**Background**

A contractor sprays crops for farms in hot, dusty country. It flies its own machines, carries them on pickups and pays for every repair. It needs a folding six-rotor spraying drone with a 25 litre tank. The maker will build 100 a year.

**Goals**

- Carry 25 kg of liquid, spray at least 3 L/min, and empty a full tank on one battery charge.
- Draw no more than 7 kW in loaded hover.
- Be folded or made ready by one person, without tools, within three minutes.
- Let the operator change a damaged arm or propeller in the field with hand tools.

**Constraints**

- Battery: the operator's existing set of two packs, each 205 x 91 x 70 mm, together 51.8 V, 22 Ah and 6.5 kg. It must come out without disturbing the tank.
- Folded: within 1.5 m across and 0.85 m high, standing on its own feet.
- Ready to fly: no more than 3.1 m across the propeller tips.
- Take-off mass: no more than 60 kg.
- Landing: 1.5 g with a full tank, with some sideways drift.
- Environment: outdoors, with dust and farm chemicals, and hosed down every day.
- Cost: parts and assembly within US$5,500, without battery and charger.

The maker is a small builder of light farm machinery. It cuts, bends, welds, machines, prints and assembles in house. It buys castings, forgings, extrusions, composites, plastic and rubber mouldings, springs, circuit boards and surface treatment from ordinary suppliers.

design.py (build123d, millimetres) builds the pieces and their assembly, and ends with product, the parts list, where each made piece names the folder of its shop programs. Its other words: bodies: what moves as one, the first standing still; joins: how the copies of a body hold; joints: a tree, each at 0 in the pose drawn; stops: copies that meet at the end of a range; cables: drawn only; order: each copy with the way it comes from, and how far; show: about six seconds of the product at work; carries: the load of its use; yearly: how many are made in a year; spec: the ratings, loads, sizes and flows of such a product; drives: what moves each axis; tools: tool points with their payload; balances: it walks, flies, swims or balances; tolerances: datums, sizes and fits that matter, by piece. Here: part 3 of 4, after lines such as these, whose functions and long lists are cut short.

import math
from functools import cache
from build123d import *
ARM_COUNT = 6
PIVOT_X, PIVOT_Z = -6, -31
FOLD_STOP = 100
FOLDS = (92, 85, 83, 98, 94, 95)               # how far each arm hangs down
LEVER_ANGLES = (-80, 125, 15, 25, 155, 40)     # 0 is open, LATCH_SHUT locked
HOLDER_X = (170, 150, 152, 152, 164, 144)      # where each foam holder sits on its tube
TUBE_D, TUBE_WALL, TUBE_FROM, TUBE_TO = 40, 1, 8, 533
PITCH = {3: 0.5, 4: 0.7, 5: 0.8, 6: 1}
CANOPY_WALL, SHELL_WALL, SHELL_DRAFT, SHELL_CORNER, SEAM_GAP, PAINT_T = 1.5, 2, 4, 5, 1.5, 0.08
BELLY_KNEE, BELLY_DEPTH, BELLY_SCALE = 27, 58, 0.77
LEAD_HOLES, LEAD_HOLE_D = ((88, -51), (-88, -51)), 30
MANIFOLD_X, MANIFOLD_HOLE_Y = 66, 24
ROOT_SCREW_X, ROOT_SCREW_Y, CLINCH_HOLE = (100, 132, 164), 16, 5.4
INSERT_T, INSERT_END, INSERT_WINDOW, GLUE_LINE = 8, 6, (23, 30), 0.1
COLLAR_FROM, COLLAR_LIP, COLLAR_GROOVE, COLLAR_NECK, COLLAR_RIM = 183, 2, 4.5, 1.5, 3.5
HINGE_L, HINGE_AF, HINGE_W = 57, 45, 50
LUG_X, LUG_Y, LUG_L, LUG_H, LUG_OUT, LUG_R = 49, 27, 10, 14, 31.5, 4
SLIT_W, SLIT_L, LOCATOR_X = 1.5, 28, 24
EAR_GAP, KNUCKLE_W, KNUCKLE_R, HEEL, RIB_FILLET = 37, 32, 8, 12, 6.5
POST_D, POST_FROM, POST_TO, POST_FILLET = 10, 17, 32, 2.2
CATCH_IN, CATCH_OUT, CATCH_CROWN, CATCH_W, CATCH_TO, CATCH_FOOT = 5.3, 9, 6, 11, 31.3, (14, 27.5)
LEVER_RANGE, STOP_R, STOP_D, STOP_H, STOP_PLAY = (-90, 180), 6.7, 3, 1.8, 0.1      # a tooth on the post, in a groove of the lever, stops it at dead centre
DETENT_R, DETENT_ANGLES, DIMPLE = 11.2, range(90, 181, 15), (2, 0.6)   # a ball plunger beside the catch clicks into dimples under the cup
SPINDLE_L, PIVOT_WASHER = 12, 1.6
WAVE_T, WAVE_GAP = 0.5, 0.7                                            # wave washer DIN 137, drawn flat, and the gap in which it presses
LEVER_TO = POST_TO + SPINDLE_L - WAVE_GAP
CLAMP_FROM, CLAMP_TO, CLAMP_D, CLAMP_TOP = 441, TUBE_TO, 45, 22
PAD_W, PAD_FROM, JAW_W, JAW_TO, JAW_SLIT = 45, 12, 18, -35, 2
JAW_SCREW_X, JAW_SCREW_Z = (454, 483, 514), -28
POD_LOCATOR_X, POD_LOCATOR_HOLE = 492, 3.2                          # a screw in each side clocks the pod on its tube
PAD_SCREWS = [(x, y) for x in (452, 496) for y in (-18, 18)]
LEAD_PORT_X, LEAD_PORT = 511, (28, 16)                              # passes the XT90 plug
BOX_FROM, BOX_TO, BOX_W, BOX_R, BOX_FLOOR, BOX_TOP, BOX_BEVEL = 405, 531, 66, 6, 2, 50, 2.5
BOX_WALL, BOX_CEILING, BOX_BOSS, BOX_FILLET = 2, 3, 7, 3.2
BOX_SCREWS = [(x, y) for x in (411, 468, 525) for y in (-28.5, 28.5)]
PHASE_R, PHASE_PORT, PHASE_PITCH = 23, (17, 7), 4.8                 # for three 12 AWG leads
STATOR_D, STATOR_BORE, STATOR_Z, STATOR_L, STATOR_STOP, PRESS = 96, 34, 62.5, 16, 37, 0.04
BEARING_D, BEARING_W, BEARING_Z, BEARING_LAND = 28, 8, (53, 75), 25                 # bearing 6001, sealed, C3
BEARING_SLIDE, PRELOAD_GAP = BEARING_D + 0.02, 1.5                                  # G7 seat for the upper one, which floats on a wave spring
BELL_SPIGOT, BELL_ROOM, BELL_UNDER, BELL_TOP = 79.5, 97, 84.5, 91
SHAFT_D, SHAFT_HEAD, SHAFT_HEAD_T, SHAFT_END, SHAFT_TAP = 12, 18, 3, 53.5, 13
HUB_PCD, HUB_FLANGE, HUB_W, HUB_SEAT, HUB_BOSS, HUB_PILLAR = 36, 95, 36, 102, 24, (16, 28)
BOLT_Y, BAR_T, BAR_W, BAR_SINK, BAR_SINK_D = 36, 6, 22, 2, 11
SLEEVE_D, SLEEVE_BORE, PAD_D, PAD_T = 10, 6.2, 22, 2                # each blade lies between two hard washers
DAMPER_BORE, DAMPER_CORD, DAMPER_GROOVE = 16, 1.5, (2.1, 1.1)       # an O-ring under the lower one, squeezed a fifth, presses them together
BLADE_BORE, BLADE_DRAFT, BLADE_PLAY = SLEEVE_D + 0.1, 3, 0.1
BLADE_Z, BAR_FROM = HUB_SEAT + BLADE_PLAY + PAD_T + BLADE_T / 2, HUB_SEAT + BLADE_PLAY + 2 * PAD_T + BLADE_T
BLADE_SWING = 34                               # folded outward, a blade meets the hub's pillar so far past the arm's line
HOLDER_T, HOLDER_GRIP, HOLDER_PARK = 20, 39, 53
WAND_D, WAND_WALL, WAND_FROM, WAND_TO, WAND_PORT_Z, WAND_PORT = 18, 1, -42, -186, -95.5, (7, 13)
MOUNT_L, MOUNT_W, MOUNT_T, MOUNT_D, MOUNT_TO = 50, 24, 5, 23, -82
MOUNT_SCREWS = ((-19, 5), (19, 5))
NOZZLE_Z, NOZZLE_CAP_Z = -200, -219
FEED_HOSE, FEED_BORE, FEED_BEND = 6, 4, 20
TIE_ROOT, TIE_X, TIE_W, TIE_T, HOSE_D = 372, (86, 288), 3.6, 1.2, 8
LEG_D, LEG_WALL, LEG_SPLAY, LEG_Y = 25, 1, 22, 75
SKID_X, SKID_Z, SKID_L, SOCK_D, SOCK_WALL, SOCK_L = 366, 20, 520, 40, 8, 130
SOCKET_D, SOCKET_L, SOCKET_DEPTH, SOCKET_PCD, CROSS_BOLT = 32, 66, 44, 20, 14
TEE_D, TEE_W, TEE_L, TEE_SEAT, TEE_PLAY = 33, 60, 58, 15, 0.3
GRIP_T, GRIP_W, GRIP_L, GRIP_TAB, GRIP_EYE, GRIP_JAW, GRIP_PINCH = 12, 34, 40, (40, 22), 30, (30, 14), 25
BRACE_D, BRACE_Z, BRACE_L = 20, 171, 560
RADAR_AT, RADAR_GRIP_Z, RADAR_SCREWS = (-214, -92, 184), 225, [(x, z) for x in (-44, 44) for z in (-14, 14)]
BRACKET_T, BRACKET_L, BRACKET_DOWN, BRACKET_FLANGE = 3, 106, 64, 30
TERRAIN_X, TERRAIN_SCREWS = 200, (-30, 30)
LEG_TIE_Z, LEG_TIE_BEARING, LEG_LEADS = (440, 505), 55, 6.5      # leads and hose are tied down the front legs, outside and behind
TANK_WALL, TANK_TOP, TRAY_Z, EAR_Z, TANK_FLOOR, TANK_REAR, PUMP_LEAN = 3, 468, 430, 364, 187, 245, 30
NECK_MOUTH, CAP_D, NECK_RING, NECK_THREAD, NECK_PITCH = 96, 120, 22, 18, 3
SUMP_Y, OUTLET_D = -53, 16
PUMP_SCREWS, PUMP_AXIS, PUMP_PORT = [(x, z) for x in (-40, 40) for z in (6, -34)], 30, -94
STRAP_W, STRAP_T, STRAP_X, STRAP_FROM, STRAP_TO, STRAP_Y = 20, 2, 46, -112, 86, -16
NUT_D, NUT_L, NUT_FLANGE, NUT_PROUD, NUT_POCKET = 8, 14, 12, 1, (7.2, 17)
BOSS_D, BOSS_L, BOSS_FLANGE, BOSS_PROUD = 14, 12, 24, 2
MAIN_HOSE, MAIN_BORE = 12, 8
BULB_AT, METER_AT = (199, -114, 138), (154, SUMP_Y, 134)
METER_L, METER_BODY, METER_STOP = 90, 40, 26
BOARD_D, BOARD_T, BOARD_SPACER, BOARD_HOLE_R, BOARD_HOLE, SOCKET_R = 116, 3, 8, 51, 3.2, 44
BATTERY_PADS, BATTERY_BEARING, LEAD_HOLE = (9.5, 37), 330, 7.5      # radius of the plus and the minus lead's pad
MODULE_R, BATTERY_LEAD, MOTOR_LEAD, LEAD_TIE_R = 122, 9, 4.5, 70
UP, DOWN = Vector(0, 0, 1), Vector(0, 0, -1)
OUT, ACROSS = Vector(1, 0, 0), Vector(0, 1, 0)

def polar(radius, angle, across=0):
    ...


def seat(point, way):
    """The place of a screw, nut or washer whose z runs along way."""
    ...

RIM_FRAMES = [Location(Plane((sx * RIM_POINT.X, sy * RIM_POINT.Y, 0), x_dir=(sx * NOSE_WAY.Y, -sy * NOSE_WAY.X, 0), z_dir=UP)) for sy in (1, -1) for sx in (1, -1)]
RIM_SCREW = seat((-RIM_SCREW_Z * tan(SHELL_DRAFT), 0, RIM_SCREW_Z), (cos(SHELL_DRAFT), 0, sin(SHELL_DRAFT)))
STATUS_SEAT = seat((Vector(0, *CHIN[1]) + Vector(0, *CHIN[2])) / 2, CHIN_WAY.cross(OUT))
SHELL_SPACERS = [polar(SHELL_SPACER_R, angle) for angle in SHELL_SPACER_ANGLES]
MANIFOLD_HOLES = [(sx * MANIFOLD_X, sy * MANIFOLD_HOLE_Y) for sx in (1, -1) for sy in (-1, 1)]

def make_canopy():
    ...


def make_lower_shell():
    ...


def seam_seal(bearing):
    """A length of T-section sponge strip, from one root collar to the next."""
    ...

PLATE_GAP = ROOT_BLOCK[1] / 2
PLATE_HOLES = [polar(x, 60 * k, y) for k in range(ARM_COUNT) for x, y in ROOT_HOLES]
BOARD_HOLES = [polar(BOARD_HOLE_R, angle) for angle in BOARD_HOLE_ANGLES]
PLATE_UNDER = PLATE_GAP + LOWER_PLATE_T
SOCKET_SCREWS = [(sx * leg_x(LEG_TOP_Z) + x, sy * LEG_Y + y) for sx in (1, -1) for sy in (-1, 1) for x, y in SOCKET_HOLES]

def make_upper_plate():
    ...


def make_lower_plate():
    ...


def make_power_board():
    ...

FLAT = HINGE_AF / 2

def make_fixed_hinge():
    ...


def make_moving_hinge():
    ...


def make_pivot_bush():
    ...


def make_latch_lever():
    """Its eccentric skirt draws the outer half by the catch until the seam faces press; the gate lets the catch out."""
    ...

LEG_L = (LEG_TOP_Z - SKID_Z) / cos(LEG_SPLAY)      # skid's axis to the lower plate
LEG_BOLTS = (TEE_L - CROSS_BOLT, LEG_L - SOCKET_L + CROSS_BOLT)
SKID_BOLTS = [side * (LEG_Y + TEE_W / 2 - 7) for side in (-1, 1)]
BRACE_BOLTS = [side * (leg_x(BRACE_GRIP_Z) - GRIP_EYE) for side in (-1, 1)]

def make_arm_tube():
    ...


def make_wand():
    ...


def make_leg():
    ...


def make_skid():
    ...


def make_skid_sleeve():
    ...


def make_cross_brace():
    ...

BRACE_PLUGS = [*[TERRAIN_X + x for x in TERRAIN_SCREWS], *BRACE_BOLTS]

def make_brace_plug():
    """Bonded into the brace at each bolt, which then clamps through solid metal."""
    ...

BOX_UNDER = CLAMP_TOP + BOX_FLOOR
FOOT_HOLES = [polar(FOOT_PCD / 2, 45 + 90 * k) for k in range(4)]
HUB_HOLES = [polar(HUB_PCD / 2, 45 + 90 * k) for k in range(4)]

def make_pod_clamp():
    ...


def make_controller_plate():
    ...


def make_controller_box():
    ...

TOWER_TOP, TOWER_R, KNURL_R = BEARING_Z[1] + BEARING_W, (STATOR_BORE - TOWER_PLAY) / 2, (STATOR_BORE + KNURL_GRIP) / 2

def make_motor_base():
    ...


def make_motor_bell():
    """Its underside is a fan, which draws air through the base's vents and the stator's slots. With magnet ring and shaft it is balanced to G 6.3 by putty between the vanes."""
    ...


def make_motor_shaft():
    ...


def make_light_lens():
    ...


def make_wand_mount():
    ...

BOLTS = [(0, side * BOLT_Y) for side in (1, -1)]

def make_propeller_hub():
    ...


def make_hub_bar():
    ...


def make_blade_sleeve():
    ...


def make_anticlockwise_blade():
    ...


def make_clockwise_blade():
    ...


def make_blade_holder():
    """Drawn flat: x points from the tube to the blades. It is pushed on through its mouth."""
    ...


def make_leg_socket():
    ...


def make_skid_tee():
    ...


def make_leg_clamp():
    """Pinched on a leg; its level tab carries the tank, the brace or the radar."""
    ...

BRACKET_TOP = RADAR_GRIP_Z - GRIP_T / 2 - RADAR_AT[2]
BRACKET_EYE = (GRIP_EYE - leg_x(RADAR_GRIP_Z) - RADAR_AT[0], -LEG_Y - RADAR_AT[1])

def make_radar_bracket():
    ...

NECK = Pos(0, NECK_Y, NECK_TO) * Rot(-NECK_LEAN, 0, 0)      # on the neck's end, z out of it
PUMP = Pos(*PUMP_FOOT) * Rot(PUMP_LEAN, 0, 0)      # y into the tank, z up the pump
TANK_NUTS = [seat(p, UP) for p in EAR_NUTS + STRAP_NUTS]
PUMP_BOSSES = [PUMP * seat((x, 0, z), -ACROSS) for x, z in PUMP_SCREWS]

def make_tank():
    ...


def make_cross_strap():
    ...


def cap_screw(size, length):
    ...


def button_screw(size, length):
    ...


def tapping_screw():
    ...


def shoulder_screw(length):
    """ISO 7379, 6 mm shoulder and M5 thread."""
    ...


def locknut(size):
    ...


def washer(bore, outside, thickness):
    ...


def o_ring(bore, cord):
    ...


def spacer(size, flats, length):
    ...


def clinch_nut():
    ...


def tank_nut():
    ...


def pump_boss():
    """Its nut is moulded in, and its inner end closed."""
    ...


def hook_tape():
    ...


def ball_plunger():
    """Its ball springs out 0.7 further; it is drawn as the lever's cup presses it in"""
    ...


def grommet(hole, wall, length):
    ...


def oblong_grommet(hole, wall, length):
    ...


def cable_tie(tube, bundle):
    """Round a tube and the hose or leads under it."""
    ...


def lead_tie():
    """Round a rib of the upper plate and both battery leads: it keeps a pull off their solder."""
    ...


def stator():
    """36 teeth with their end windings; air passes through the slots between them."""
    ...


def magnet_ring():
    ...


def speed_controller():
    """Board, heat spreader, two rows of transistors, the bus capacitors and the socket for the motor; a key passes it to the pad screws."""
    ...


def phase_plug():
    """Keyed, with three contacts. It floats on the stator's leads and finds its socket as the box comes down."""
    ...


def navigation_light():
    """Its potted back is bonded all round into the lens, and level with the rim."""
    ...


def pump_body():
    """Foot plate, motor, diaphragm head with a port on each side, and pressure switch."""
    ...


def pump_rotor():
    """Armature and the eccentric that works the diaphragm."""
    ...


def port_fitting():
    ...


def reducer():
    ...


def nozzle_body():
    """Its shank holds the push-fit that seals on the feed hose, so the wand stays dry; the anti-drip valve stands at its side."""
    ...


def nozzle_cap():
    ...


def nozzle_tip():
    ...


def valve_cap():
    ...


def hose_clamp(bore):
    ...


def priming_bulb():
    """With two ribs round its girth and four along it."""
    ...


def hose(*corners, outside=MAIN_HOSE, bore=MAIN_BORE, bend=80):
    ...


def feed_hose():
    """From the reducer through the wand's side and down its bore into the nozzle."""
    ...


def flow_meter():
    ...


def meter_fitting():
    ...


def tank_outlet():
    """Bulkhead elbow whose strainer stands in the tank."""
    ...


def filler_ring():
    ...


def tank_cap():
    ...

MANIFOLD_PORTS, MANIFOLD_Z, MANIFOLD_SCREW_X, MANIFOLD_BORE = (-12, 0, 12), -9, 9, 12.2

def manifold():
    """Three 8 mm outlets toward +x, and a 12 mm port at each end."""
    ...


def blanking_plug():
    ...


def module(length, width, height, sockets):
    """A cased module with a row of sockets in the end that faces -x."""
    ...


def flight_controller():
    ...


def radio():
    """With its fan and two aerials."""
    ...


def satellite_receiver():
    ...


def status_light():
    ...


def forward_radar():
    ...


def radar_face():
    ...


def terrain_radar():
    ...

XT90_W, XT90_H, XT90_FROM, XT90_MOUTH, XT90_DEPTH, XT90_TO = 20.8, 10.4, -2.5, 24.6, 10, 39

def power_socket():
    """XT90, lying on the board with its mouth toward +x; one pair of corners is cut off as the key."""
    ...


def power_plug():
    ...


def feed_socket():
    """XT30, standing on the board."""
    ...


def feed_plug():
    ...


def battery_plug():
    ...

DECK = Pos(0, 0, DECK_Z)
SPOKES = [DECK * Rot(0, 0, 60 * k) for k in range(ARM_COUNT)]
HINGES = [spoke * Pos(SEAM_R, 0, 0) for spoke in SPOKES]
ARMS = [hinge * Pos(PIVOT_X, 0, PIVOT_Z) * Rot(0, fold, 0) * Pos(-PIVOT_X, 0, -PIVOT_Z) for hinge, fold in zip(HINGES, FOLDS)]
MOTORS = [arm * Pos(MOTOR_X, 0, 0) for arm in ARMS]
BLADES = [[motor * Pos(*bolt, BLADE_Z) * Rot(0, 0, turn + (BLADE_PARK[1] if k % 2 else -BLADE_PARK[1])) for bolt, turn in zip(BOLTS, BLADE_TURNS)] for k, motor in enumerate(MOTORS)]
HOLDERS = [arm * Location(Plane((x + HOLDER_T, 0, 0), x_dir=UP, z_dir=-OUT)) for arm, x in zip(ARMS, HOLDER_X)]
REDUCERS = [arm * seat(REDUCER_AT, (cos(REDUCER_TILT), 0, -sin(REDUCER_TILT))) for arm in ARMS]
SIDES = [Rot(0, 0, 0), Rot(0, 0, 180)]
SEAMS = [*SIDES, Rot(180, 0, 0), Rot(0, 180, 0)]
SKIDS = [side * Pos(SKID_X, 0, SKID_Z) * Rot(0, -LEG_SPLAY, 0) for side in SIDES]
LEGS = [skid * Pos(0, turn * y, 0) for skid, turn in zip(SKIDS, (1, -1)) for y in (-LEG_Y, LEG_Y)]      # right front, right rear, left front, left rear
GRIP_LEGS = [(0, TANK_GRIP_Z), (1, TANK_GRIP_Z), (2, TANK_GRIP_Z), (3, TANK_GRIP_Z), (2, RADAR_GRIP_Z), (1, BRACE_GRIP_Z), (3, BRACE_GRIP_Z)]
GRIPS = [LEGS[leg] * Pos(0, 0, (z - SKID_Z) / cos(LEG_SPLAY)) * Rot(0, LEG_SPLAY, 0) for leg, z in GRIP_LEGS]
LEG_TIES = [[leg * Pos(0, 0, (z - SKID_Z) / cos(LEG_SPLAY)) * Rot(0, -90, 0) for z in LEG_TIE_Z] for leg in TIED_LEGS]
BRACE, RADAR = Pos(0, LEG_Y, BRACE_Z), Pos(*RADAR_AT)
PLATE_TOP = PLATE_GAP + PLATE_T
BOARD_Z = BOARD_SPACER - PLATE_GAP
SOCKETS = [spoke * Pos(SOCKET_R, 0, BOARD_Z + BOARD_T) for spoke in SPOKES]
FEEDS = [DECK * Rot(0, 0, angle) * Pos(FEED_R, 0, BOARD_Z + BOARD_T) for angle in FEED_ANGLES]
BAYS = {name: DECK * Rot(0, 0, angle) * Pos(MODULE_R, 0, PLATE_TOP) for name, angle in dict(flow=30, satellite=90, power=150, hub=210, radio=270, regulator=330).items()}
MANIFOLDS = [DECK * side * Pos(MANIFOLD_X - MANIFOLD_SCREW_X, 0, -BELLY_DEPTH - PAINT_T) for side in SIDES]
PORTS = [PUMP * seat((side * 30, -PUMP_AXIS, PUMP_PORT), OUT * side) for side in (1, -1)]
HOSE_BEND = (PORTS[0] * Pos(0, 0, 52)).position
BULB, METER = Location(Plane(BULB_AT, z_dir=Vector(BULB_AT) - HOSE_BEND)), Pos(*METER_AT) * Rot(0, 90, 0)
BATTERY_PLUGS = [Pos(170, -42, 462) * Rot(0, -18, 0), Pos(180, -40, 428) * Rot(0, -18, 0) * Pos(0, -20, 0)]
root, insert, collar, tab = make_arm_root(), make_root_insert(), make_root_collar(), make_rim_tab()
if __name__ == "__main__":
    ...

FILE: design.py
    fixed, moving, lever, bush, tube = make_fixed_hinge(), make_moving_hinge(), make_latch_lever(), make_pivot_bush(), make_arm_tube()
    clamp, floor, box, lens = make_pod_clamp(), make_controller_plate(), make_controller_box(), make_light_lens()
    base, bell, shaft, hub, bar, sleeve = make_motor_base(), make_motor_bell(), make_motor_shaft(), make_propeller_hub(), make_hub_bar(), make_blade_sleeve()
    left_blade, right_blade, holder, mount, wand = make_anticlockwise_blade(), make_clockwise_blade(), make_blade_holder(), make_wand_mount(), make_wand()
    socket, leg, tee, skid, sock, grip, strap = make_leg_socket(), make_leg(), make_skid_tee(), make_skid(), make_skid_sleeve(), make_leg_clamp(), hook_tape()
    windings, magnets, controller, light = stator(), magnet_ring(), speed_controller(), navigation_light()
    inner_ring, outer_ring, shim, thrust_washer = washer(SHAFT_D, 17.1, BEARING_W), washer(17.2, BEARING_D, BEARING_W), washer(SHAFT_D + 0.1, 16, BELL_UNDER - TOWER_TOP), washer(5.3, 15, 1.2)
    pad, wave, pivot, spindle, rim_screw = washer(SLEEVE_D + 0.1, PAD_D, PAD_T), washer(6.4, 12, WAVE_T), shoulder_screw(HINGE_W), shoulder_screw(SPINDLE_L), tapping_screw()
    nozzle, cap, tip, valve, wand_clamp, bulb_clamp, tie = nozzle_body(), nozzle_cap(), nozzle_tip(), valve_cap(), hose_clamp(WAND_D), hose_clamp(20), cable_tie(TUBE_D, HOSE_D)
    coupler, collet, fitting, port_collet, nut, boss, block = reducer(), washer(HOSE_D + 0.1, 14, 4), port_fitting(), washer(12.4, 18, 3), tank_nut(), pump_boss(), manifold()
    feed, feed_collet, nose_seal, side_seal, root_nut, plunger = feed_hose(), washer(FEED_HOSE + 0.1, 13, 4), seam_seal(270), seam_seal(330), clinch_nut(), ball_plunger()
    xt_socket, xt_plug, small_socket, small_plug, plug = power_socket(), power_plug(), feed_socket(), feed_plug(), battery_plug()
    pivot_washer, lead_grommet, phase_grommet = washer(6.4, 12, PIVOT_WASHER), oblong_grommet(LEAD_PORT, 0.8, 7), oblong_grommet(PHASE_PORT, 0.8, 13)
    motor_plug, bearing_spring, meter_end = phase_plug(), washer(23, BEARING_D - 0.5, PRELOAD_GAP), meter_fitting()
    right_tie, left_tie = cable_tie(LEG_D, LEG_LEADS), cable_tie(LEG_D, MAIN_HOSE)
    damper, ring_spacer, frame_grommet, brace_plug = o_ring(DAMPER_BORE, DAMPER_CORD), washer(SHAFT_D + 0.1, 16, BEARING_Z[1] - BEARING_Z[0] - BEARING_W), grommet(LEAD_HOLE_D, 1, 5), make_brace_plug()
    shell_spacer, board_spacer = spacer(4, 7, BELLY_DEPTH - SHELL_WALL - PLATE_UNDER), spacer(3, 5.5, BOARD_SPACER)
    assembly = Compound(children=[
        DECK * Pos(0, 0, -PLATE_UNDER) * make_lower_plate(),  # Lower plate-1
        DECK * Pos(0, 0, PLATE_GAP) * make_upper_plate(),  # Upper plate-1
        DECK * make_canopy(),  # Canopy-1
        DECK * make_lower_shell(),  # Lower shell-1
        *[DECK * frame * tab for frame in RIM_FRAMES],  # Rim tab
        *[DECK * side * nose_seal for side in SIDES],  # Nose seal
        *[DECK * side * side_seal for side in SEAMS],  # Side seal
        *[DECK * frame * RIM_SCREW * Pos(0, 0, PAINT_T) * rim_screw for frame in RIM_FRAMES],  # Rim screw
        *[DECK * Pos(*p, SHELL_WALL - BELLY_DEPTH) * shell_spacer for p in SHELL_SPACERS],  # Shell spacer
        *[DECK * seat((*p, z), way) * button_screw(4, 10) for z, way in ((-PLATE_GAP, UP), (-BELLY_DEPTH - PAINT_T, DOWN)) for p in SHELL_SPACERS],  # Shell screw, nylon patch
        *[DECK * Pos(*p, z) * frame_grommet for z in (-PLATE_GAP, SHELL_WALL - BELLY_DEPTH) for p in LEAD_HOLES],  # Frame grommet
        DECK * Rot(0, 0, BATTERY_BEARING) * Pos(LEAD_TIE_R, 0, PLATE_TOP) * lead_tie(),  # Lead tie-1
        *[spoke * root for spoke in SPOKES],  # Arm root
        *[spoke * Pos(0, side * ROOT_SCREW_Y + INSERT_T / 2, 0) * Rot(90, 0, 0) * insert for spoke in SPOKES for side in (-1, 1)],  # Root insert
        *[spoke * Pos(COLLAR_FROM, 0, 0) * collar for spoke in SPOKES],  # Root collar
        *[DECK * seat((*p, -PLATE_UNDER), DOWN) * root_nut for p in PLATE_HOLES],  # Root nut
        *[DECK * Pos(*p, PLATE_TOP) * cap_screw(4, 55) for p in PLATE_HOLES],  # Root screw, thread lock
        DECK * Pos(0, 0, BOARD_Z) * make_power_board(),  # Power board-1
        *[DECK * Pos(*p, -PLATE_GAP) * board_spacer for p in BOARD_HOLES],  # Board spacer
        *[DECK * seat((*p, z), way) * cap_screw(3, 6) for z, way in ((-PLATE_UNDER, DOWN), (BOARD_Z + BOARD_T, UP)) for p in BOARD_HOLES],  # Board screw, thread lock
        *[place * xt_socket for place in SOCKETS],  # Motor socket
        *[place * xt_plug for place in SOCKETS],  # Motor plug
        *[place * small_socket for place in FEEDS],  # Feed socket
        *[place * small_plug for place in FEEDS],  # Feed plug
        DECK * Pos(0, 0, PLATE_TOP) * flight_controller(),  # Flight controller-1
        BAYS["radio"] * radio(),  # Radio-1
        BAYS["hub"] * module(60, 62, 15, 5),  # CAN hub-1
        BAYS["power"] * module(54, 39, 13, 2),  # Power module-1
        BAYS["regulator"] * module(62, 44, 16, 3),  # Pump regulator-1
        BAYS["flow"] * module(42, 32, 11, 2),  # Interface box-1
        BAYS["satellite"] * satellite_receiver(),  # Satellite receiver-1
        DECK * STATUS_SEAT * status_light(),  # Status light-1
        *[hinge * fixed for hinge in HINGES],  # Fixed hinge
        *[arm * moving for arm in ARMS],  # Moving hinge
        *[place * Pos(way * LUG_X, side * LUG_Y, LUG_H / 2) * cap_screw(4, 14) for places, way in ((HINGES, -1), (ARMS, 1)) for place in places for side in (-1, 1)],  # Hinge screw, thread lock
        *[place * Pos(way * LOCATOR_X, 0, FLAT) * cap_screw(3, 6) for places, way in ((HINGES, -1), (ARMS, 1)) for place in places],  # Locating screw, thread lock
        *[arm * seat((PIVOT_X, side * KNUCKLE_W / 2, PIVOT_Z), ACROSS * side) * bush for arm in ARMS for side in (-1, 1)],  # Pivot bush
        *[hinge * seat((PIVOT_X, HINGE_W / 2, PIVOT_Z), ACROSS) * pivot_washer for hinge in HINGES],  # Pivot washer
        *[hinge * seat((PIVOT_X, HINGE_W / 2 + PIVOT_WASHER, PIVOT_Z), ACROSS) * pivot for hinge in HINGES],  # Pivot bolt
        *[hinge * seat((PIVOT_X, -HINGE_W / 2, PIVOT_Z), -ACROSS) * locknut(5) for hinge in HINGES],  # Pivot nut
        *[hinge * Rot(0, 0, angle) * lever for hinge, angle in zip(HINGES, LEVER_ANGLES)],  # Latch lever
        *[hinge * Pos(0, 0, LEVER_TO + (WAVE_GAP - WAVE_T) / 2) * wave for hinge in HINGES],  # Latch washer
        *[hinge * Pos(0, 0, POST_TO + SPINDLE_L) * spindle for hinge in HINGES],  # Latch screw, thread lock
        *[arm * Pos(DETENT_R, 0, CATCH_FOOT[1]) * plunger for arm in ARMS],  # Latch plunger
        *[arm * tube for arm in ARMS],  # Arm tube
        *[place * holder for place in HOLDERS],  # Blade holder
        *[arm * clamp for arm in ARMS],  # Pod clamp
        *[arm * seat((x, JAW_W / 2, JAW_SCREW_Z), ACROSS) * button_screw(4, 16) for arm in ARMS for x in JAW_SCREW_X],  # Pod clamp screw, thread lock
        *[arm * seat((POD_LOCATOR_X, side * CLAMP_D / 2, 0), ACROSS * side) * button_screw(3, 4) for arm in ARMS for side in (-1, 1)],  # Pod locating screw, thread lock
        *[arm * Pos(0, 0, CLAMP_TOP) * floor for arm in ARMS],  # Controller plate
        *[arm * Pos(*p, BOX_UNDER) * cap_screw(4, 8) for arm in ARMS for p in PAD_SCREWS],  # Pad screw, thread lock
        *[arm * Pos(LEAD_PORT_X, 0, BOX_UNDER) * lead_grommet for arm in ARMS],  # Lead grommet
        *[arm * controller for arm in ARMS],  # Speed controller
        *[arm * box for arm in ARMS],  # Controller box
        *[arm * seat((*p, CLAMP_TOP), DOWN) * cap_screw(3, 10) for arm in ARMS for p in BOX_SCREWS],  # Box screw, thread lock
        *[arm * seat((CLAMP_TO, 0, 0), OUT) * lens for arm in ARMS],  # Light lens
        *[arm * seat((CLAMP_TO, 0, 0), OUT) * light for arm in ARMS],  # Navigation light
        *[motor * base for motor in MOTORS],  # Motor base
        *[motor * seat((*p, BOX_TOP - BOX_CEILING), DOWN) * cap_screw(4, 10) for motor in MOTORS for p in FOOT_HOLES],  # Motor screw, thread lock
        *[motor * Pos(-PHASE_R, 0, BOX_TOP - BOX_CEILING) * Rot(180, 0, 90) * phase_grommet for motor in MOTORS],  # Phase grommet
        *[motor * Pos(-PHASE_R, 0, 0) * motor_plug for motor in MOTORS],  # Phase plug
        *[motor * windings for motor in MOTORS],  # Motor stator
        *[motor * magnets for motor in MOTORS],  # Motor rotor
        *[motor * bell for motor in MOTORS],  # Motor bell
        *[motor * shaft for motor in MOTORS],  # Motor shaft
        *[motor * Pos(0, 0, z) * outer_ring for motor in MOTORS for z in BEARING_Z],  # Bearing outer ring
        *[motor * Pos(0, 0, z) * inner_ring for motor in MOTORS for z in BEARING_Z],  # Bearing inner ring
        *[motor * Pos(0, 0, BEARING_Z[0] + BEARING_W) * ring_spacer for motor in MOTORS],  # Bearing spacer
        *[motor * Pos(0, 0, BEARING_Z[1] - PRELOAD_GAP) * bearing_spring for motor in MOTORS],  # Bearing spring
        *[motor * Pos(0, 0, TOWER_TOP) * shim for motor in MOTORS],  # Shaft shim
        *[motor * seat((0, 0, BEARING_Z[0]), DOWN) * thrust_washer for motor in MOTORS],  # Shaft washer
        *[motor * seat((0, 0, BEARING_Z[0] - 1.2), DOWN) * button_screw(5, 12) for motor in MOTORS],  # Shaft screw, thread lock
        *[motor * hub for motor in MOTORS],  # Propeller hub
        *[motor * Pos(*p, HUB_FLANGE) * cap_screw(4, 10) for motor in MOTORS for p in HUB_HOLES],  # Hub screw, thread lock
        *[motor * Pos(*p, HUB_SEAT) * sleeve for motor in MOTORS for p in BOLTS],  # Blade sleeve

        *[motor * Pos(*p, z) * pad for z in (HUB_SEAT + BLADE_PLAY, BAR_FROM - PAD_T) for motor in MOTORS for p in BOLTS],  # Friction washer
        *[motor * Pos(*p, HUB_SEAT + (BLADE_PLAY - DAMPER_GROOVE[1]) / 2) * damper for motor in MOTORS for p in BOLTS],  # Blade friction ring
        *[place * right_blade for pair in BLADES[0::2] for place in pair],  # Clockwise blade
        *[place * left_blade for pair in BLADES[1::2] for place in pair],  # Anticlockwise blade
        *[motor * bar for motor in MOTORS],  # Hub bar
        *[motor * Pos(*p, BAR_FROM + BAR_T - BAR_SINK) * button_screw(6, 25) for motor in MOTORS for p in BOLTS],  # Blade bolt, thread lock
        *[motor * mount for motor in MOTORS],  # Wand mount
        *[motor * seat((*p, JAW_TO - MOUNT_T), DOWN) * cap_screw(4, 12) for motor in MOTORS for p in MOUNT_SCREWS],  # Mount screw, thread lock
        *[motor * wand for motor in MOTORS],  # Wand
        *[motor * Pos(0, 0, WAND_TO + 6) * wand_clamp for motor in MOTORS],  # Wand clamp
        *[motor * nozzle for motor in MOTORS],  # Nozzle body
        *[motor * Pos(0, 0, NOZZLE_CAP_Z) * cap for motor in MOTORS],  # Nozzle cap
        *[motor * Pos(0, 0, NOZZLE_CAP_Z) * tip for motor in MOTORS],  # Nozzle tip
        *[motor * seat((0, 0, NOZZLE_Z), OUT) * valve for motor in MOTORS],  # Valve cap
        *[place * coupler for place in REDUCERS],  # Hose reducer
        *[place * Pos(0, 0, -19) * collet for place in REDUCERS],  # Reducer collet
        *[place * Pos(0, 0, 15) * feed_collet for place in REDUCERS],  # Feed collet
        *[motor * feed for motor in MOTORS],  # Feed hose
        *[place * Pos(x, 0, 0) * tie for spoke, arm in zip(SPOKES, ARMS) for place, x in ((spoke, TIE_ROOT), *[(arm, x) for x in TIE_X])],  # Cable tie
        *[place * Pos(0, 0, LEG_L - SOCKET_L) * socket for place in LEGS],  # Leg socket
        *[DECK * Pos(*p, -PLATE_GAP) * cap_screw(4, 10) for p in SOCKET_SCREWS],  # Socket screw, thread lock
        *[place * leg for place in LEGS],  # Leg
        *[place * right_tie for place in LEG_TIES[0]],  # Right leg tie
        *[place * left_tie for place in LEG_TIES[1]],  # Left leg tie
        *[place * tee for place in LEGS],  # Skid tee
        *[place * skid for place in SKIDS],  # Skid
        *[place * Pos(0, side * (SKID_L - SOCK_L) / 2, 0) * sock for place in SKIDS for side in (-1, 1)],  # Skid sleeve
        *[place * seat((0, -d / 2, z), -ACROSS) * cap_screw(4, 40) for place in LEGS for z, d in zip(LEG_BOLTS, (TEE_D - 1, SOCKET_D))],  # Leg bolt
        *[place * seat((0, d / 2, z), ACROSS) * locknut(4) for place in LEGS for z, d in zip(LEG_BOLTS, (TEE_D - 1, SOCKET_D))],  # Leg nut
        *[place * seat((TEE_D / 2, y, 0), OUT) * cap_screw(4, 40) for place in SKIDS for y in SKID_BOLTS],  # Skid bolt
        *[place * seat((-TEE_D / 2, y, 0), -OUT) * locknut(4) for place in SKIDS for y in SKID_BOLTS],  # Skid nut
        *[place * grip for place in GRIPS],  # Leg clamp
        *[place * seat((GRIP_PINCH, GRIP_JAW[1] / 2, 0), ACROSS) * cap_screw(4, 14) for place in GRIPS],  # Leg clamp screw, thread lock
        BRACE * make_cross_brace(),  # Cross brace-1
        *[BRACE * Pos(x, 0, 0) * Rot(0, 90, 0) * brace_plug for x in BRACE_PLUGS],  # Brace plug
        *[BRACE * seat((x, 0, -BRACE_D / 2), DOWN) * cap_screw(5, 40) for x in BRACE_BOLTS],  # Brace bolt
        *[place * Pos(-GRIP_EYE, 0, GRIP_T / 2) * locknut(5) for place in GRIPS[4:]],  # Clamp nut
        RADAR * make_radar_bracket(),  # Radar bracket-1
        RADAR * seat((*BRACKET_EYE, BRACKET_TOP - BRACKET_T), DOWN) * cap_screw(5, 22),  # Bracket bolt-1
        RADAR * forward_radar(),  # Forward radar-1
        RADAR * radar_face(),  # Radar window-1
        *[RADAR * seat((x, -4, z), -ACROSS) * cap_screw(4, 14) for x, z in RADAR_SCREWS],  # Radar screw
        *[RADAR * seat((x, BRACKET_T, z), ACROSS) * locknut(4) for x, z in RADAR_SCREWS],  # Radar nut
        BRACE * Pos(TERRAIN_X, 0, -BRACE_D / 2) * terrain_radar(),  # Terrain radar-1
        *[BRACE * Pos(TERRAIN_X + x, 0, BRACE_D / 2) * cap_screw(4, 30) for x in TERRAIN_SCREWS],  # Terrain radar screw
        Pos(0, 0, 0) * make_tank(),  # Tank-1
        NECK * filler_ring(),  # Filler ring-1
        NECK * Pos(0, 0, NECK_RING) * tank_cap(),  # Tank cap-1
        Pos(0, SUMP_Y, TANK_FLOOR) * tank_outlet(),  # Tank outlet-1
        *[place * nut for place in TANK_NUTS],  # Tank nut
        *[place * boss for place in PUMP_BOSSES],  # Pump boss
        *[place * Pos(-GRIP_EYE, 0, GRIP_T / 2) * cap_screw(5, 22) for place in GRIPS[:4]],  # Tank screw, thread lock
        *[Pos(side * STRAP_X, (STRAP_FROM + STRAP_TO) / 2, TRAY_Z) * strap for side in (-1, 1)],  # Tray strap
        Pos(0, STRAP_Y, 0) * make_cross_strap(),  # Cross strap-1
        *[place * Pos(0, 0, z) * button_screw(5, 12) for places, z in ((TANK_NUTS[4:], NUT_PROUD + STRAP_T), (PUMP_BOSSES, BOSS_PROUD + 3)) for place in places],  # Tank fitting screw, thread lock
        PUMP * pump_body(),  # Pump-1
        PUMP * Pos(0, -PUMP_AXIS, 0) * pump_rotor(),  # Pump rotor-1
        *[place * fitting for place in PORTS],  # Pump fitting
        *[place * Pos(0, 0, 31) * port_collet for place in PORTS],  # Fitting collet
        Pos(0, 0, 0) * hose((PORTS[0] * Pos(0, 0, 12)).position, HOSE_BEND, (BULB * Pos(0, 0, -44)).position),  # Pump hose-1
        METER * hose(Vector(0, 0, 14 - METER_AT[0]), Vector(0, 0, -METER_STOP)),  # Outlet hose-1
        BULB * priming_bulb(),  # Priming bulb-1
        *[BULB * Pos(0, 0, z) * bulb_clamp for z in (-48, 48)],  # Bulb clamp
        METER * flow_meter(),  # Flow meter-1
        *[METER * Rot(turn, 0, 0) * meter_end for turn in (180, 0)],  # Meter fitting
        *[METER * Rot(turn, 0, 0) * Pos(0, 0, METER_L / 2) * port_collet for turn in (180, 0)],  # Meter collet
        *[place * block for place in MANIFOLDS],  # Manifold
        MANIFOLDS[0] * seat((-3, -30, MANIFOLD_Z), -ACROSS) * blanking_plug(),  # Manifold plug-1
        *[DECK * Pos(*p, SHELL_WALL - BELLY_DEPTH) * button_screw(4, 10) for p in MANIFOLD_HOLES],  # Manifold screw
        BATTERY_PLUGS[0] * plug,  # Battery plus plug-1
        BATTERY_PLUGS[1] * plug,  # Battery minus plug-1
    ])


# ---------------------------------------------------------------- product

def made(folder, material, finish, **more):
    return {"folder": folder, "material": material, "finish": finish, **more}


def bought(name, finish, material, grams, **more):
    return {"bought": name, "finish": finish, "material": material, "grams": grams, **more}


def standard(name):
    return {"bought": name, "finish": "stainless steel", "material": "stainless steel 304"}


def thread(male, size, start, end, pitch=None):
    return {"male": male, "d": size, "pitch": pitch or PITCH[size], "from": list(start), "to": list(end)}


ALLOY, BLACK, CARBON, SILVER, PLASTIC = "aluminium 6061-T6", "#232326 anodised aluminium", "#2e2f32 anodised aluminium", "aluminium", "#1c1c1e plastic"
BLUE, GREEN, COLLET, HOSE = "#1f45c8 paint", "#1fa864 plastic", "#2a50d0 plastic", "#e4e6dc plastic"
MOTOR = "frameless brushless outer-rotor motor 96 x 16, 110 rpm/V, 52 V 4 kW, sensorless"
PUMP_UNIT = "diaphragm pump with brushed motor 12 V 60 W, 5 L/min, 0.35 MPa, with pressure switch"
NOZZLE = "spray nozzle set with 6 mm push-fit inlet and anti-drip valve, flat fan 110-015"
REDUCER, FITTING = "push-fit reducer 8 to 6 mm", "push-fit fitting G1/4 to 12 mm"
FLOW_METER, RADAR_UNIT = "turbine flow meter 5 V, 12 mm push-fit", "obstacle radar 24 GHz, 12 V 2 W, CAN"
SPACER_L = BELLY_DEPTH - SHELL_WALL - PLATE_UNDER

PIECES = {
    "Lower plate": made("lower_plate", ALLOY, CARBON),
    "Upper plate": made("upper_plate", ALLOY, CARBON),
    "Canopy": made("canopy", "ABS", BLUE),
    "Lower shell": made("lower_shell", "ABS", BLUE),
    "Rim tab": made("rim_tab", "PA12", PLASTIC),
    "Arm root": made("arm_root", "aluminium A356", "#2e2f32 paint"),
    "Root insert": made("root_insert", ALLOY, SILVER),
    "Root collar": made("root_collar", "rubber EPDM", "black rubber"),
    "Power board": made("power_board", "FR4", "black"),
    "Fixed hinge": made("fixed_hinge", ALLOY, BLACK),
    "Moving hinge": made("moving_hinge", ALLOY, BLACK),
    "Pivot bush": made("pivot_bush", "phosphor bronze", "bronze"),
    "Latch lever": made("latch_lever", ALLOY, BLACK),
    "Arm tube": made("arm_tube", ALLOY, CARBON),
    "Blade holder": made("blade_holder", "foam", "#3a3936 foam"),
    "Pod clamp": made("pod_clamp", ALLOY, SILVER),
    "Controller plate": made("controller_plate", ALLOY, SILVER),
    "Controller box": made("controller_box", ALLOY, SILVER),
    "Light lens": made("light_lens", "acrylic", "clear"),
    "Motor base": made("motor_base", ALLOY, SILVER),
    "Motor bell": made("motor_bell", ALLOY, SILVER),
    "Motor shaft": made("motor_shaft", "stainless steel 420", "stainless steel"),
    "Propeller hub": made("propeller_hub", ALLOY, SILVER),
    "Hub bar": made("hub_bar", ALLOY, SILVER),
    "Blade sleeve": made("blade_sleeve", "stainless steel 303", "stainless steel"),
    "Clockwise blade": made("clockwise_blade", "PA6-GF30", "#2b2c2f plastic"),
    "Anticlockwise blade": made("anticlockwise_blade", "PA6-GF30", "#2b2c2f plastic"),
    "Wand mount": made("wand_mount", ALLOY, BLACK),
    "Wand": made("wand", ALLOY, BLACK),
    "Leg socket": made("leg_socket", ALLOY, BLACK),
    "Leg": made("leg", ALLOY, CARBON),
    "Skid tee": made("skid_tee", "PA12", PLASTIC),
    "Skid": made("skid", ALLOY, CARBON),
    "Skid sleeve": made("skid_sleeve", "foam", "#2c2b29 foam"),
    "Leg clamp": made("leg_clamp", ALLOY, BLACK),
    "Cross brace": made("cross_brace", ALLOY, CARBON),
    "Brace plug": made("brace_plug", ALLOY, SILVER),
    "Radar bracket": made("radar_bracket", "aluminium 5052-H32", BLACK),
    "Tank": made("tank", "HDPE", "#efefea plastic"),
    "Cross strap": made("cross_strap", "fabric", "black fabric"),
    # The tray straps grip the battery's underside. Glue would not hold on the tank, so they are of its plastic and heat-welded to it
    "Tray strap": bought("moulded polyethylene hook tape 20 mm, weldable, cut to length", PLASTIC, "HDPE", 3),
    "Rim screw": standard("TAPPING 2.9x9.5"),
    **{name: standard(size) for size, names in {
        "ISO4762 M3x6": ("Board screw, thread lock", "Locating screw, thread lock"), "ISO4762 M3x10": ("Box screw, thread lock",), "ISO4762 M4x8": ("Pad screw, thread lock",),
        "ISO4762 M4x10": ("Motor screw, thread lock", "Hub screw, thread lock", "Socket screw, thread lock"), "ISO4762 M4x12": ("Mount screw, thread lock",),
        "ISO4762 M4x14": ("Hinge screw, thread lock", "Leg clamp screw, thread lock", "Radar screw"),
        "ISO4762 M4x30": ("Terrain radar screw",), "ISO4762 M4x40": ("Leg bolt", "Skid bolt"), "ISO4762 M4x55": ("Root screw, thread lock",), "CLINCH M4": ("Root nut",),
        "ISO4762 M5x22": ("Tank screw, thread lock", "Bracket bolt"), "ISO4762 M5x40": ("Brace bolt",),
        "ISO7380 M3x4": ("Pod locating screw, thread lock",), "ISO7380 M4x10": ("Shell screw, nylon patch", "Manifold screw"), "ISO7380 M4x16": ("Pod clamp screw, thread lock",),
        "ISO7380 M5x12": ("Shaft screw, thread lock", "Tank fitting screw, thread lock"), "ISO7380 M6x25": ("Blade bolt, thread lock",),
        "ISO10511 M4": ("Leg nut", "Skid nut", "Radar nut"), "ISO7040 M5": ("Pivot nut", "Clamp nut"), "DIN137 M6": ("Latch washer",), "ISO7089 M6": ("Pivot washer",)}.items() for name in names},
    "Blade friction ring": {"bought": f"ORING {DAMPER_BORE}x{DAMPER_CORD}", "finish": "black rubber", "material": "rubber EPDM"},
    "Bearing outer ring": {"bought": "BEARING 6001"},
    "Bearing inner ring": {"bought": "BEARING 6001"},
    **{name: bought(f"shoulder screw ISO 7379 6 x {length}, M5, hardened", "stainless steel", "stainless steel 420", grams, threads=[thread(True, 5, (0, 0, -length), (0, 0, -length - 9.5))])
       for name, length, grams in (("Pivot bolt", HINGE_W, 15), ("Latch screw, thread lock", SPINDLE_L, 6))},
    "Shell spacer": bought(f"hexagon spacer M4 x {SPACER_L:g}", SILVER, ALLOY, 3, threads=[thread(False, 4, (0, 0, 0), (0, 0, SPACER_L))]),
    "Board spacer": bought(f"hexagon spacer M3 x {BOARD_SPACER}", "brass", "brass C360", 1.3, threads=[thread(False, 3, (0, 0, 0), (0, 0, BOARD_SPACER))]),
    "Tank nut": bought(f"self-tapping flanged insert M5, M{NUT_D} x {NUT_L}", "stainless steel", "stainless steel 304", 3.5,
                       threads=[thread(False, 5, (0, 0, NUT_PROUD), (0, 0, -NUT_L)), thread(True, NUT_D, (0, 0, 0), (0, 0, -NUT_L), -1)]),
    "Pump boss": bought("spin-weld blind boss with moulded-in stainless nut M5", "#efefea plastic", "HDPE", 5, threads=[thread(False, 5, (0, 0, BOSS_PROUD), (0, 0, BOSS_PROUD + 1 - BOSS_L))]),
    "Latch plunger": bought("ball plunger 3 x 4, press-fit, stroke 0.7, 4 N", "stainless steel", "stainless steel 304", 0.2),
    **{name: bought("T-section sponge seal 4 x 8, self-adhesive, cut to length", "#b4b8c0 rubber", "foam", grams) for name, grams in (("Nose seal", 1.2), ("Side seal", 1))},
    "Feed hose": bought("polyurethane hose 6 x 4", HOSE, "TPU", 2.5, tube=FEED_HOSE),
    **{name: bought("polyurethane hose 12 x 8", HOSE, "TPU", grams, tube=MAIN_HOSE) for name, grams in (("Pump hose", 8), ("Outlet hose", 9))},
    "Bearing spacer": bought("bearing spacer 12 x 16 x 14", SILVER, ALLOY, 3.3),
    "Bearing spring": bought("wave spring washer for bearing 6001, 100 N at 1.5, free 2.8", "stainless steel", "stainless spring steel 301", 0.5),
    "Shaft shim": bought("spacer washer 12 x 16 x 1.5", "stainless steel", "stainless steel 304", 1),
    "Shaft washer": bought("large washer ISO 7093 M5", "stainless steel", "stainless steel 304", 1.5),
    "Friction washer": bought("plastic thrust washer 10 x 22 x 2", PLASTIC, "acetal (POM)", 0.8),
    "Lead grommet": bought("oblong sleeve grommet 28 x 16", "black rubber", "silicone", 0.9),
    "Phase grommet": bought("oblong sleeve grommet 17 x 7", "black rubber", "silicone", 0.7),
    "Frame grommet": bought("sleeve grommet 30 mm", "black rubber", "silicone", 1.1),
    **{name: bought("cable tie 3.6 x 200", PLASTIC, "PA6", grams) for name, grams in (("Cable tie", 0.8), ("Right leg tie", 0.6), ("Left leg tie", 0.6))},
    "Lead tie": bought("cable tie 3.6 x 100", PLASTIC, "PA6", 0.4),
    "Motor stator": bought(MOTOR, "copper", "electrical steel M270-35A", 400),
    "Motor rotor": bought(MOTOR, BLACK, "mild steel S235", 155),
    "Speed controller": bought("potted speed controller board, field-oriented, 14S 80 A, 120 A peak", "#14301e plastic", "FR4", 80),
    "Navigation light": bought("potted LED navigation light board 5 V 1 W, IP67", "white plastic", "FR4", 9),
    "Motor socket": bought("XT90PW socket 90 A", "yellow plastic", "PA6", 8),
    "Motor plug": bought("XT90 plug 90 A", "yellow plastic", "PA6", 7),
    "Phase plug": bought("three-pole motor plug with 4 mm contacts, 90 A", "yellow plastic", "PA6", 5),
    "Feed socket": bought("XT30U socket 15 A", "yellow plastic", "PA6", 1),
    "Feed plug": bought("XT30 plug 15 A", "yellow plastic", "PA6", 1),
    "Battery plus plug": bought("single-pole anti-spark plug with 12 mm contact, 250 A, 450 A for 30 s, plus", "#c0202c plastic", "PA6", 30),
    "Battery minus plug": bought("single-pole plug with 12 mm contact, 250 A, 450 A for 30 s, minus", PLASTIC, "PA6", 30),
    "Flight controller": bought("flight controller with gyros, accelerometers and barometer, 5 V 3 W", "#3c4046 paint", ALLOY, 87),
    "Radio": bought("radio link with fan and two aerials, 12 V 8 W", PLASTIC, "ABS", 74),
    "CAN hub": bought("CAN hub with 12 V 5 A converter, 6S to 14S", BLACK, ALLOY, 60),
    "Power module": bought("power module 6S to 14S, 5 V 3 A, with voltage sensing", BLACK, ALLOY, 41),
    "Pump regulator": bought("pump regulator 14S to 12 V 10 A, pulse controlled", BLACK, ALLOY, 70),
    "Interface box": bought("flow meter interface 5 V", PLASTIC, "ABS", 15),
    "Satellite receiver": bought("satellite receiver with compass, on a foot, 5 V 0.5 W", PLASTIC, "ABS", 52),
    "Status light": bought("LED status light module 5 V 0.5 W", PLASTIC, "PC", 10),
    "Forward radar": bought(RADAR_UNIT, PLASTIC, "ABS", 100),
    "Radar window": bought(RADAR_UNIT, "#8e8e8a plastic", "ABS", 6),
    "Terrain radar": bought("terrain radar 24 GHz, 12 V 2 W, CAN", "#45453f plastic", "ABS", 95, threads=[thread(False, 4, (x, 0, 0), (x, 0, -12)) for x in TERRAIN_SCREWS]),
    "Pump": bought(PUMP_UNIT, PLASTIC, "PA6-GF30", 400, threads=[thread(False, 13, (side * 30, -PUMP_AXIS, PUMP_PORT), (side * 18, -PUMP_AXIS, PUMP_PORT), 1.337) for side in (1, -1)]),
    "Pump rotor": bought(PUMP_UNIT, "steel", "mild steel S235", 120),
    "Pump fitting": bought(FITTING, "nickel", "brass C360", 28, threads=[thread(True, 13, (0, 0, 0), (0, 0, -10), 1.337)]),
    "Fitting collet": bought(FITTING, COLLET, "acetal (POM)", 1),
    "Priming bulb": bought("priming bulb with one-way valve, 12 mm", "#201c1a rubber", "rubber NBR", 55),
    "Bulb clamp": bought("hose clamp 20 mm", "stainless steel", "stainless steel 304", 6),
    "Flow meter": bought(FLOW_METER, "white plastic", "acetal (POM)", 30),
    "Meter fitting": bought(FLOW_METER, "nickel", "brass C360", 28),
    "Meter collet": bought(FLOW_METER, COLLET, "acetal (POM)", 1),
    "Tank outlet": bought("spin-weld tank outlet elbow with strainer, 12 mm push-fit", PLASTIC, "HDPE", 25),
    "Filler ring": bought("spin-weld filler ring 120 mm", "#efefea plastic", "HDPE", 95, threads=[thread(True, CAP_D, (0, 0, NECK_RING), (0, 0, 1), NECK_PITCH)]),
    "Tank cap": bought("vented tank cap 120 mm with gasket", PLASTIC, "PP", 80, threads=[thread(False, CAP_D, (0, 0, 0), (0, 0, -NECK_THREAD), NECK_PITCH)]),
    "Manifold": bought("push-fit manifold 12 mm to 3 x 8 mm", PLASTIC, "acetal (POM)", 28, threads=[thread(False, 4, (MANIFOLD_SCREW_X, side * MANIFOLD_HOLE_Y, 0), (MANIFOLD_SCREW_X, side * MANIFOLD_HOLE_Y, -12)) for side in (-1, 1)]),
    "Manifold plug": bought("push-fit blanking plug 12 mm", PLASTIC, "acetal (POM)", 3),
    "Hose reducer": bought(REDUCER, PLASTIC, "acetal (POM)", 5),
    "Reducer collet": bought(REDUCER, COLLET, "acetal (POM)", 0.5),
    "Feed collet": bought(REDUCER, COLLET, "acetal (POM)", 0.5),
    "Wand clamp": bought("hose clamp 18 mm", "stainless steel", "stainless steel 304", 6),
    "Nozzle body": bought(NOZZLE, PLASTIC, "acetal (POM)", 28),
    "Nozzle cap": bought(NOZZLE, GREEN, "acetal (POM)", 7),
    "Nozzle tip": bought(NOZZLE, "#d8c020 plastic", "acetal (POM)", 2),
    "Valve cap": bought(NOZZLE, GREEN, "acetal (POM)", 6),
}


def copies(piece, first, count=1):
    return [f"{piece}-{n + 1}" for n in range(first, first + count)]


def of(k, piece, each=1, after=0):
    """Arm k's copies of a piece; after skips whole rounds of the six arms."""
    return copies(piece, (k + after * ARM_COUNT) * each, each)


def one(k, piece):
    return f"{piece}-{k + 1}"


def blades_of(k):
    return of(k // 2, "Anticlockwise blade" if k % 2 else "Clockwise blade", 2)


def point(place, *local):
    return [round(v, 3) for v in (place * Pos(*local)).position]


def way(place, local):
    return [round(v, 6) for v in (place * Pos(*local)).position - place.position]


WORLD = Pos(0, 0, 0)
bodies, joints, stops, drives, joins, spreads = {"frame": []}, [], [], [], [], {}
for k, (hinge, arm, motor) in enumerate(zip(HINGES, ARMS, MOTORS)):
    n = k + 1
    bodies[f"arm {n}"] = [
        *[one(k, piece) for piece in ("Moving hinge", "Arm tube", "Pod clamp", "Controller plate", "Speed controller", "Controller box", "Light lens", "Navigation light", "Motor base", "Motor stator",
                                      "Wand mount", "Wand", "Wand clamp", "Nozzle body", "Nozzle cap", "Nozzle tip", "Valve cap", "Hose reducer", "Reducer collet", "Feed collet", "Feed hose",
                                      "Lead grommet", "Phase grommet", "Phase plug", "Bearing spring", "Latch plunger")],
        *of(k, "Hinge screw, thread lock", 2, 1), *of(k, "Locating screw, thread lock", 1, 1), *of(k, "Pivot bush", 2), *of(k, "Pod clamp screw, thread lock", 3), *of(k, "Pad screw, thread lock", 4), *of(k, "Box screw, thread lock", 6), *of(k, "Motor screw, thread lock", 4),
        *of(k, "Bearing outer ring", 2), *of(k, "Mount screw, thread lock", 2), *of(k, "Pod locating screw, thread lock", 2), *of(k, "Cable tie", 3)[1:]]
    bodies[f"lever {n}"] = [one(k, "Latch lever")]
    bodies[f"holder {n}"] = [one(k, "Blade holder")]
    bodies[f"rotor {n}"] = [
        *[one(k, piece) for piece in ("Motor rotor", "Motor bell", "Motor shaft", "Bearing spacer", "Shaft shim", "Shaft washer", "Shaft screw, thread lock", "Propeller hub", "Hub bar")],
        *of(k, "Bearing inner ring", 2), *of(k, "Hub screw, thread lock", 4), *of(k, "Blade sleeve", 2), *of(k, "Friction washer", 2), *of(k, "Friction washer", 2, 1), *of(k, "Blade friction ring", 2), *of(k, "Blade bolt, thread lock", 2)]
    stowed = {f"holder {n}.slide": HOLDER_PARK - HOLDER_X[k], f"holder {n}.turn": 180}
    raised = {f"latch {n}": -LEVER_ANGLES[k], f"fold {n}": -FOLDS[k], **stowed}
    joints += [
        # Friction at the pivot brakes and steadies a hanging arm; a hand lifts it, and the latch holds it up
        {"name": f"fold {n}", "type": "hinge", "on": "frame", "moves": f"arm {n}", "at": point(hinge, PIVOT_X, 0, PIVOT_Z), "axis": way(hinge, ACROSS),
         "range": [-FOLDS[k], FOLD_STOP - FOLDS[k]], "after": {f"latch {n}": -LEVER_ANGLES[k]}, "holds_by": [of(k, "Pivot bush", 2)[0], one(k, "Fixed hinge")]},
        # The lever turns from stop to stop while its arm hangs; with the arm up it comes tight at LATCH_SHUT, and the plunger keeps it there
        {"name": f"latch {n}", "type": "hinge", "on": "frame", "moves": f"lever {n}", "at": point(hinge, 0, 0, POST_TO), "axis": [0, 0, 1],
         "range": [end - LEVER_ANGLES[k] for end in LEVER_RANGE], "holds_by": [one(k, "Latch washer"), one(k, "Latch lever")]},
        {"name": f"holder {n}", "type": "turn-slide", "on": f"arm {n}", "moves": f"holder {n}", "at": point(arm, HOLDER_X[k], 0, 0), "axis": way(arm, OUT),
         "range": {"slide": [HOLDER_PARK - HOLDER_X[k], 0], "turn": [0, 180]}, "after": {f"holder {n}.slide": HOLDER_PARK - HOLDER_X[k]}, "holds_by": [one(k, "Blade holder"), one(k, "Arm tube")]},
        {"name": f"rotor {n}", "type": "hinge", "on": f"arm {n}", "moves": f"rotor {n}", "at": point(motor, 0, 0, STATOR_Z), "axis": way(motor, UP), "after": raised}]
    for side, name, place, copy, lower_washer in zip((1, -1), "ab", BLADES[k], blades_of(k), of(k, "Friction washer", 2)):
        spread = spreads[f"blade {n}{name}"] = round((side * 90 - (motor.inverse() * place).orientation.Z + 180) % 360 - 180)
        bodies[f"blade {n}{name}"] = [copy]
        # The range runs from parked beside its twin, through spread, to the hub's pillar; alone it could swing past parked too
        joints.append({"name": f"blade {n}{name}", "type": "hinge", "on": f"rotor {n}", "moves": f"blade {n}{name}", "at": point(place, 0, 0, 0), "axis": way(place, UP),
                       "range": sorted((0, spread - side * (90 + BLADE_SWING))), "after": raised, "holds_by": [lower_washer, copy]})
    stops += [{"joint": f"fold {n}", "at": end, "between": [one(k, "Moving hinge"), one(k, "Fixed hinge")]} for end in (-FOLDS[k], FOLD_STOP - FOLDS[k])]
    stops += [{"joint": f"latch {n}", "at": end - LEVER_ANGLES[k], "between": [one(k, "Latch lever"), one(k, "Fixed hinge")]} for end in LEVER_RANGE]
    # 110 rpm/V gives 0.087 N m an ampere: hover at 54 kg takes 3.3 N m at 38 A, and full thrust, twice that weight, 7 N m at 80 A
    drives.append({"joint": f"rotor {n}", "by": [one(k, "Motor stator"), one(k, "Motor rotor")], "rated": 3.5, "peak": 7, "speed": 4200 * 6})
    joins += [[one(k, a), one(k, b), how] for a, b, how in (
        ("Fixed hinge", "Arm root", "clamp"), ("Moving hinge", "Arm tube", "clamp"), ("Pod clamp", "Arm tube", "clamp"), ("Light lens", "Arm tube", "glue"), ("Navigation light", "Light lens", "glue"),
        ("Speed controller", "Controller plate", "glue"), ("Motor stator", "Motor base", "press"), ("Motor rotor", "Motor bell", "glue"), ("Motor shaft", "Motor bell", "press"),
        ("Wand", "Wand mount", "glue"), ("Wand clamp", "Wand", "clamp"), ("Nozzle body", "Wand", "press"), ("Motor plug", "Motor socket", "press"),
        ("Lead grommet", "Controller plate", "press"), ("Phase grommet", "Controller box", "press"), ("Phase plug", "Speed controller", "press"), ("Latch plunger", "Moving hinge", "press"),
        ("Feed hose", "Nozzle body", "press"), ("Feed hose", "Hose reducer", "press"))]
    joins += [[copy, one(k, host), how] for piece, host, how in (("Root insert", "Arm root", "glue"), ("Pivot bush", "Moving hinge", "press"), ("Bearing inner ring", "Motor shaft", "press")) for copy in of(k, piece, 2)]
    joins.append([of(k, "Bearing outer ring", 2)[0], one(k, "Motor base"), "press"])
    joins += [[copy, one(k, host), "clamp"] for copy, host in zip(of(k, "Cable tie", 3), ("Arm root", "Arm tube", "Arm tube"))]
    joins.append([one(k, "Motor socket"), "Power board-1", "solder"])

bodies["pump rotor"] = ["Pump rotor-1"]
joints.append({"name": "pump", "type": "hinge", "on": "frame", "moves": "pump rotor", "at": point(PUMP, 0, -PUMP_AXIS, -30), "axis": way(PUMP, UP)})
drives.append({"joint": "pump", "by": ["Pump-1", "Pump rotor-1"], "rated": 0.13, "peak": 0.3, "speed": 3000 * 6})
MODULES = [f"{name}-1" for name in ("Flight controller", "Radio", "CAN hub", "Power module", "Pump regulator", "Interface box", "Satellite receiver")]
SEALS = [*copies("Nose seal", 0, 2), *copies("Side seal", 0, 4)]
joins += [
    *[[copy, "Lower shell-1", "glue"] for copy in (*copies("Rim tab", 0, 4), *SEALS, "Status light-1")],
    *[[copy, "Lower plate-1", "press"] for copy in copies("Root nut", 0, len(PLATE_HOLES))],
    *[[copy, "Upper plate-1", "glue"] for copy in MODULES],
    *[[copy, f"Skid-{n // 2 + 1}", "press"] for n, copy in enumerate(copies("Skid sleeve", 0, 4))],
    *[[one(n, "Leg clamp"), one(leg_number, "Leg"), "clamp"] for n, (leg_number, _) in enumerate(GRIP_LEGS)],
    *[[copy, leg, "clamp"] for piece, leg in (("Right leg tie", "Leg-1"), ("Left leg tie", "Leg-3")) for copy in copies(piece, 0, len(LEG_TIE_Z))],
    *[[copy, "Tank-1", "weld"] for copy in copies("Pump boss", 0, len(PUMP_BOSSES))],
    *[pair for n in range(len(FEEDS)) for pair in ([one(n, "Feed socket"), "Power board-1", "solder"], [one(n, "Feed plug"), one(n, "Feed socket"), "press"])],
    *[[copy, "Cross brace-1", "glue"] for copy in copies("Brace plug", 0, len(BRACE_PLUGS))],
    *[[one(n, "Frame grommet"), "Lower plate-1" if n < 2 else "Lower shell-1", "press"] for n in range(4)], ["Lead tie-1", "Upper plate-1", "tie"], ["Manifold plug-1", "Manifold-1", "press"],
    ["Tank outlet-1", "Tank-1", "weld"], ["Filler ring-1", "Tank-1", "weld"],
    *[[copy, "Tank-1", "weld"] for copy in copies("Tray strap", 0, 2)],
    *[[a, b, "press"] for a, b in (("Outlet hose-1", "Tank outlet-1"), ("Outlet hose-1", "Meter fitting-1"), ("Pump hose-1", "Pump fitting-1"), ("Pump hose-1", "Priming bulb-1"))],
    *[[copy, "Priming bulb-1", "clamp"] for copy in copies("Bulb clamp", 0, 2)]]


# ---- Leads and hoses
# Main rail: 14 cells, 51.8 V (58.8 full), 135 A in loaded hover and 400 A for seconds at full thrust, from the battery's two 12 mm plugs (250 A, 450 A for 30 s)
#   by two 25 mm2 silicone leads to the power board. Pulling a plug stops all drives.
#   Each speed controller: 22 A in hover, 67 A for seconds, by an XT90 and two 12 AWG leads; a signal lead from the flight controller, which disarms it.
#   Each stator: 38 A in hover, 80 A for seconds, by three 12 AWG leads and a 90 A plug.
#   Each navigation light: 5 V 0.2 A from its speed controller.
# The battery, with its cell monitor, is not fitted. The main rail has no fuse, whose blowing would drop the craft; each speed controller limits its own current.
# Three XT30 feeds on the power board supply the converters, each behind a direct-current fuse that breaks 10 kA.
# 5 V 3 A from the power module: flight controller, and from it the satellite receiver, status light, interface box and flow meter.
# 12 V 5 A from the CAN hub, a lead each: radio with its fan, forward radar, terrain radar. The hub's CAN lead and the radio's data lead go to the flight controller.
# 12 V 10 A from the pump regulator: pump, 5 A; its pulse lead comes from the flight controller.

def run(diameter, finish, *stretches):
    """A lead through stretches of (body, place, points); it passes each inner point on a heading between the way in and the way out."""
    spots = [(body, Vector(*point(place, *p))) for body, place, points in stretches for p in points]
    steps = [(b - a).normalized() for (_, a), (_, b) in zip(spots, spots[1:])]
    lengths = [(b - a).length for (_, a), (_, b) in zip(spots, spots[1:])]
    ways = [steps[0], *[(u * m + v * l).normalized() for u, v, l, m in zip(steps, steps[1:], lengths, lengths[1:])], steps[-1]]
    return {"d": diameter, "finish": finish, "through": [[body, [round(v, 2) for v in spot], [round(v, 4) for v in heading]] for (body, spot), heading in zip(spots, ways)]}


RED, DARK = "#c01820 rubber", "black rubber"
PORT_Z, HOSE_Z, BOARD_TOP = PLATE_TOP + 11, -(TUBE_D + HOSE_D) / 2 - 0.5, BOARD_Z + BOARD_T
PLUG_Z, FEED_TOP = BOARD_TOP + XT90_H / 2, BOARD_TOP + 14
SIGNAL_WAYS = [(4, 1, 8), (3, 1, 64), (1, 1, 112), (0, -1, 188), (1, -1, 244), (3, -1, 294)]      # controller port, side, bearing of the way down
SLACK_WAVES = ((115, -6), (175, 8), (240, -9), (305, 7), (375, -7))      # spare lead lies in waves in the root, and slides out as the arm folds
HINGE_LEAD_Z, HOSE_SIDES, HOSE_LOOP = -7, (1, -1, 1, -1, 1, -1), 42


def about(radius, bearing, z, across=0):
    return *polar(radius, bearing, across), z


cables = []
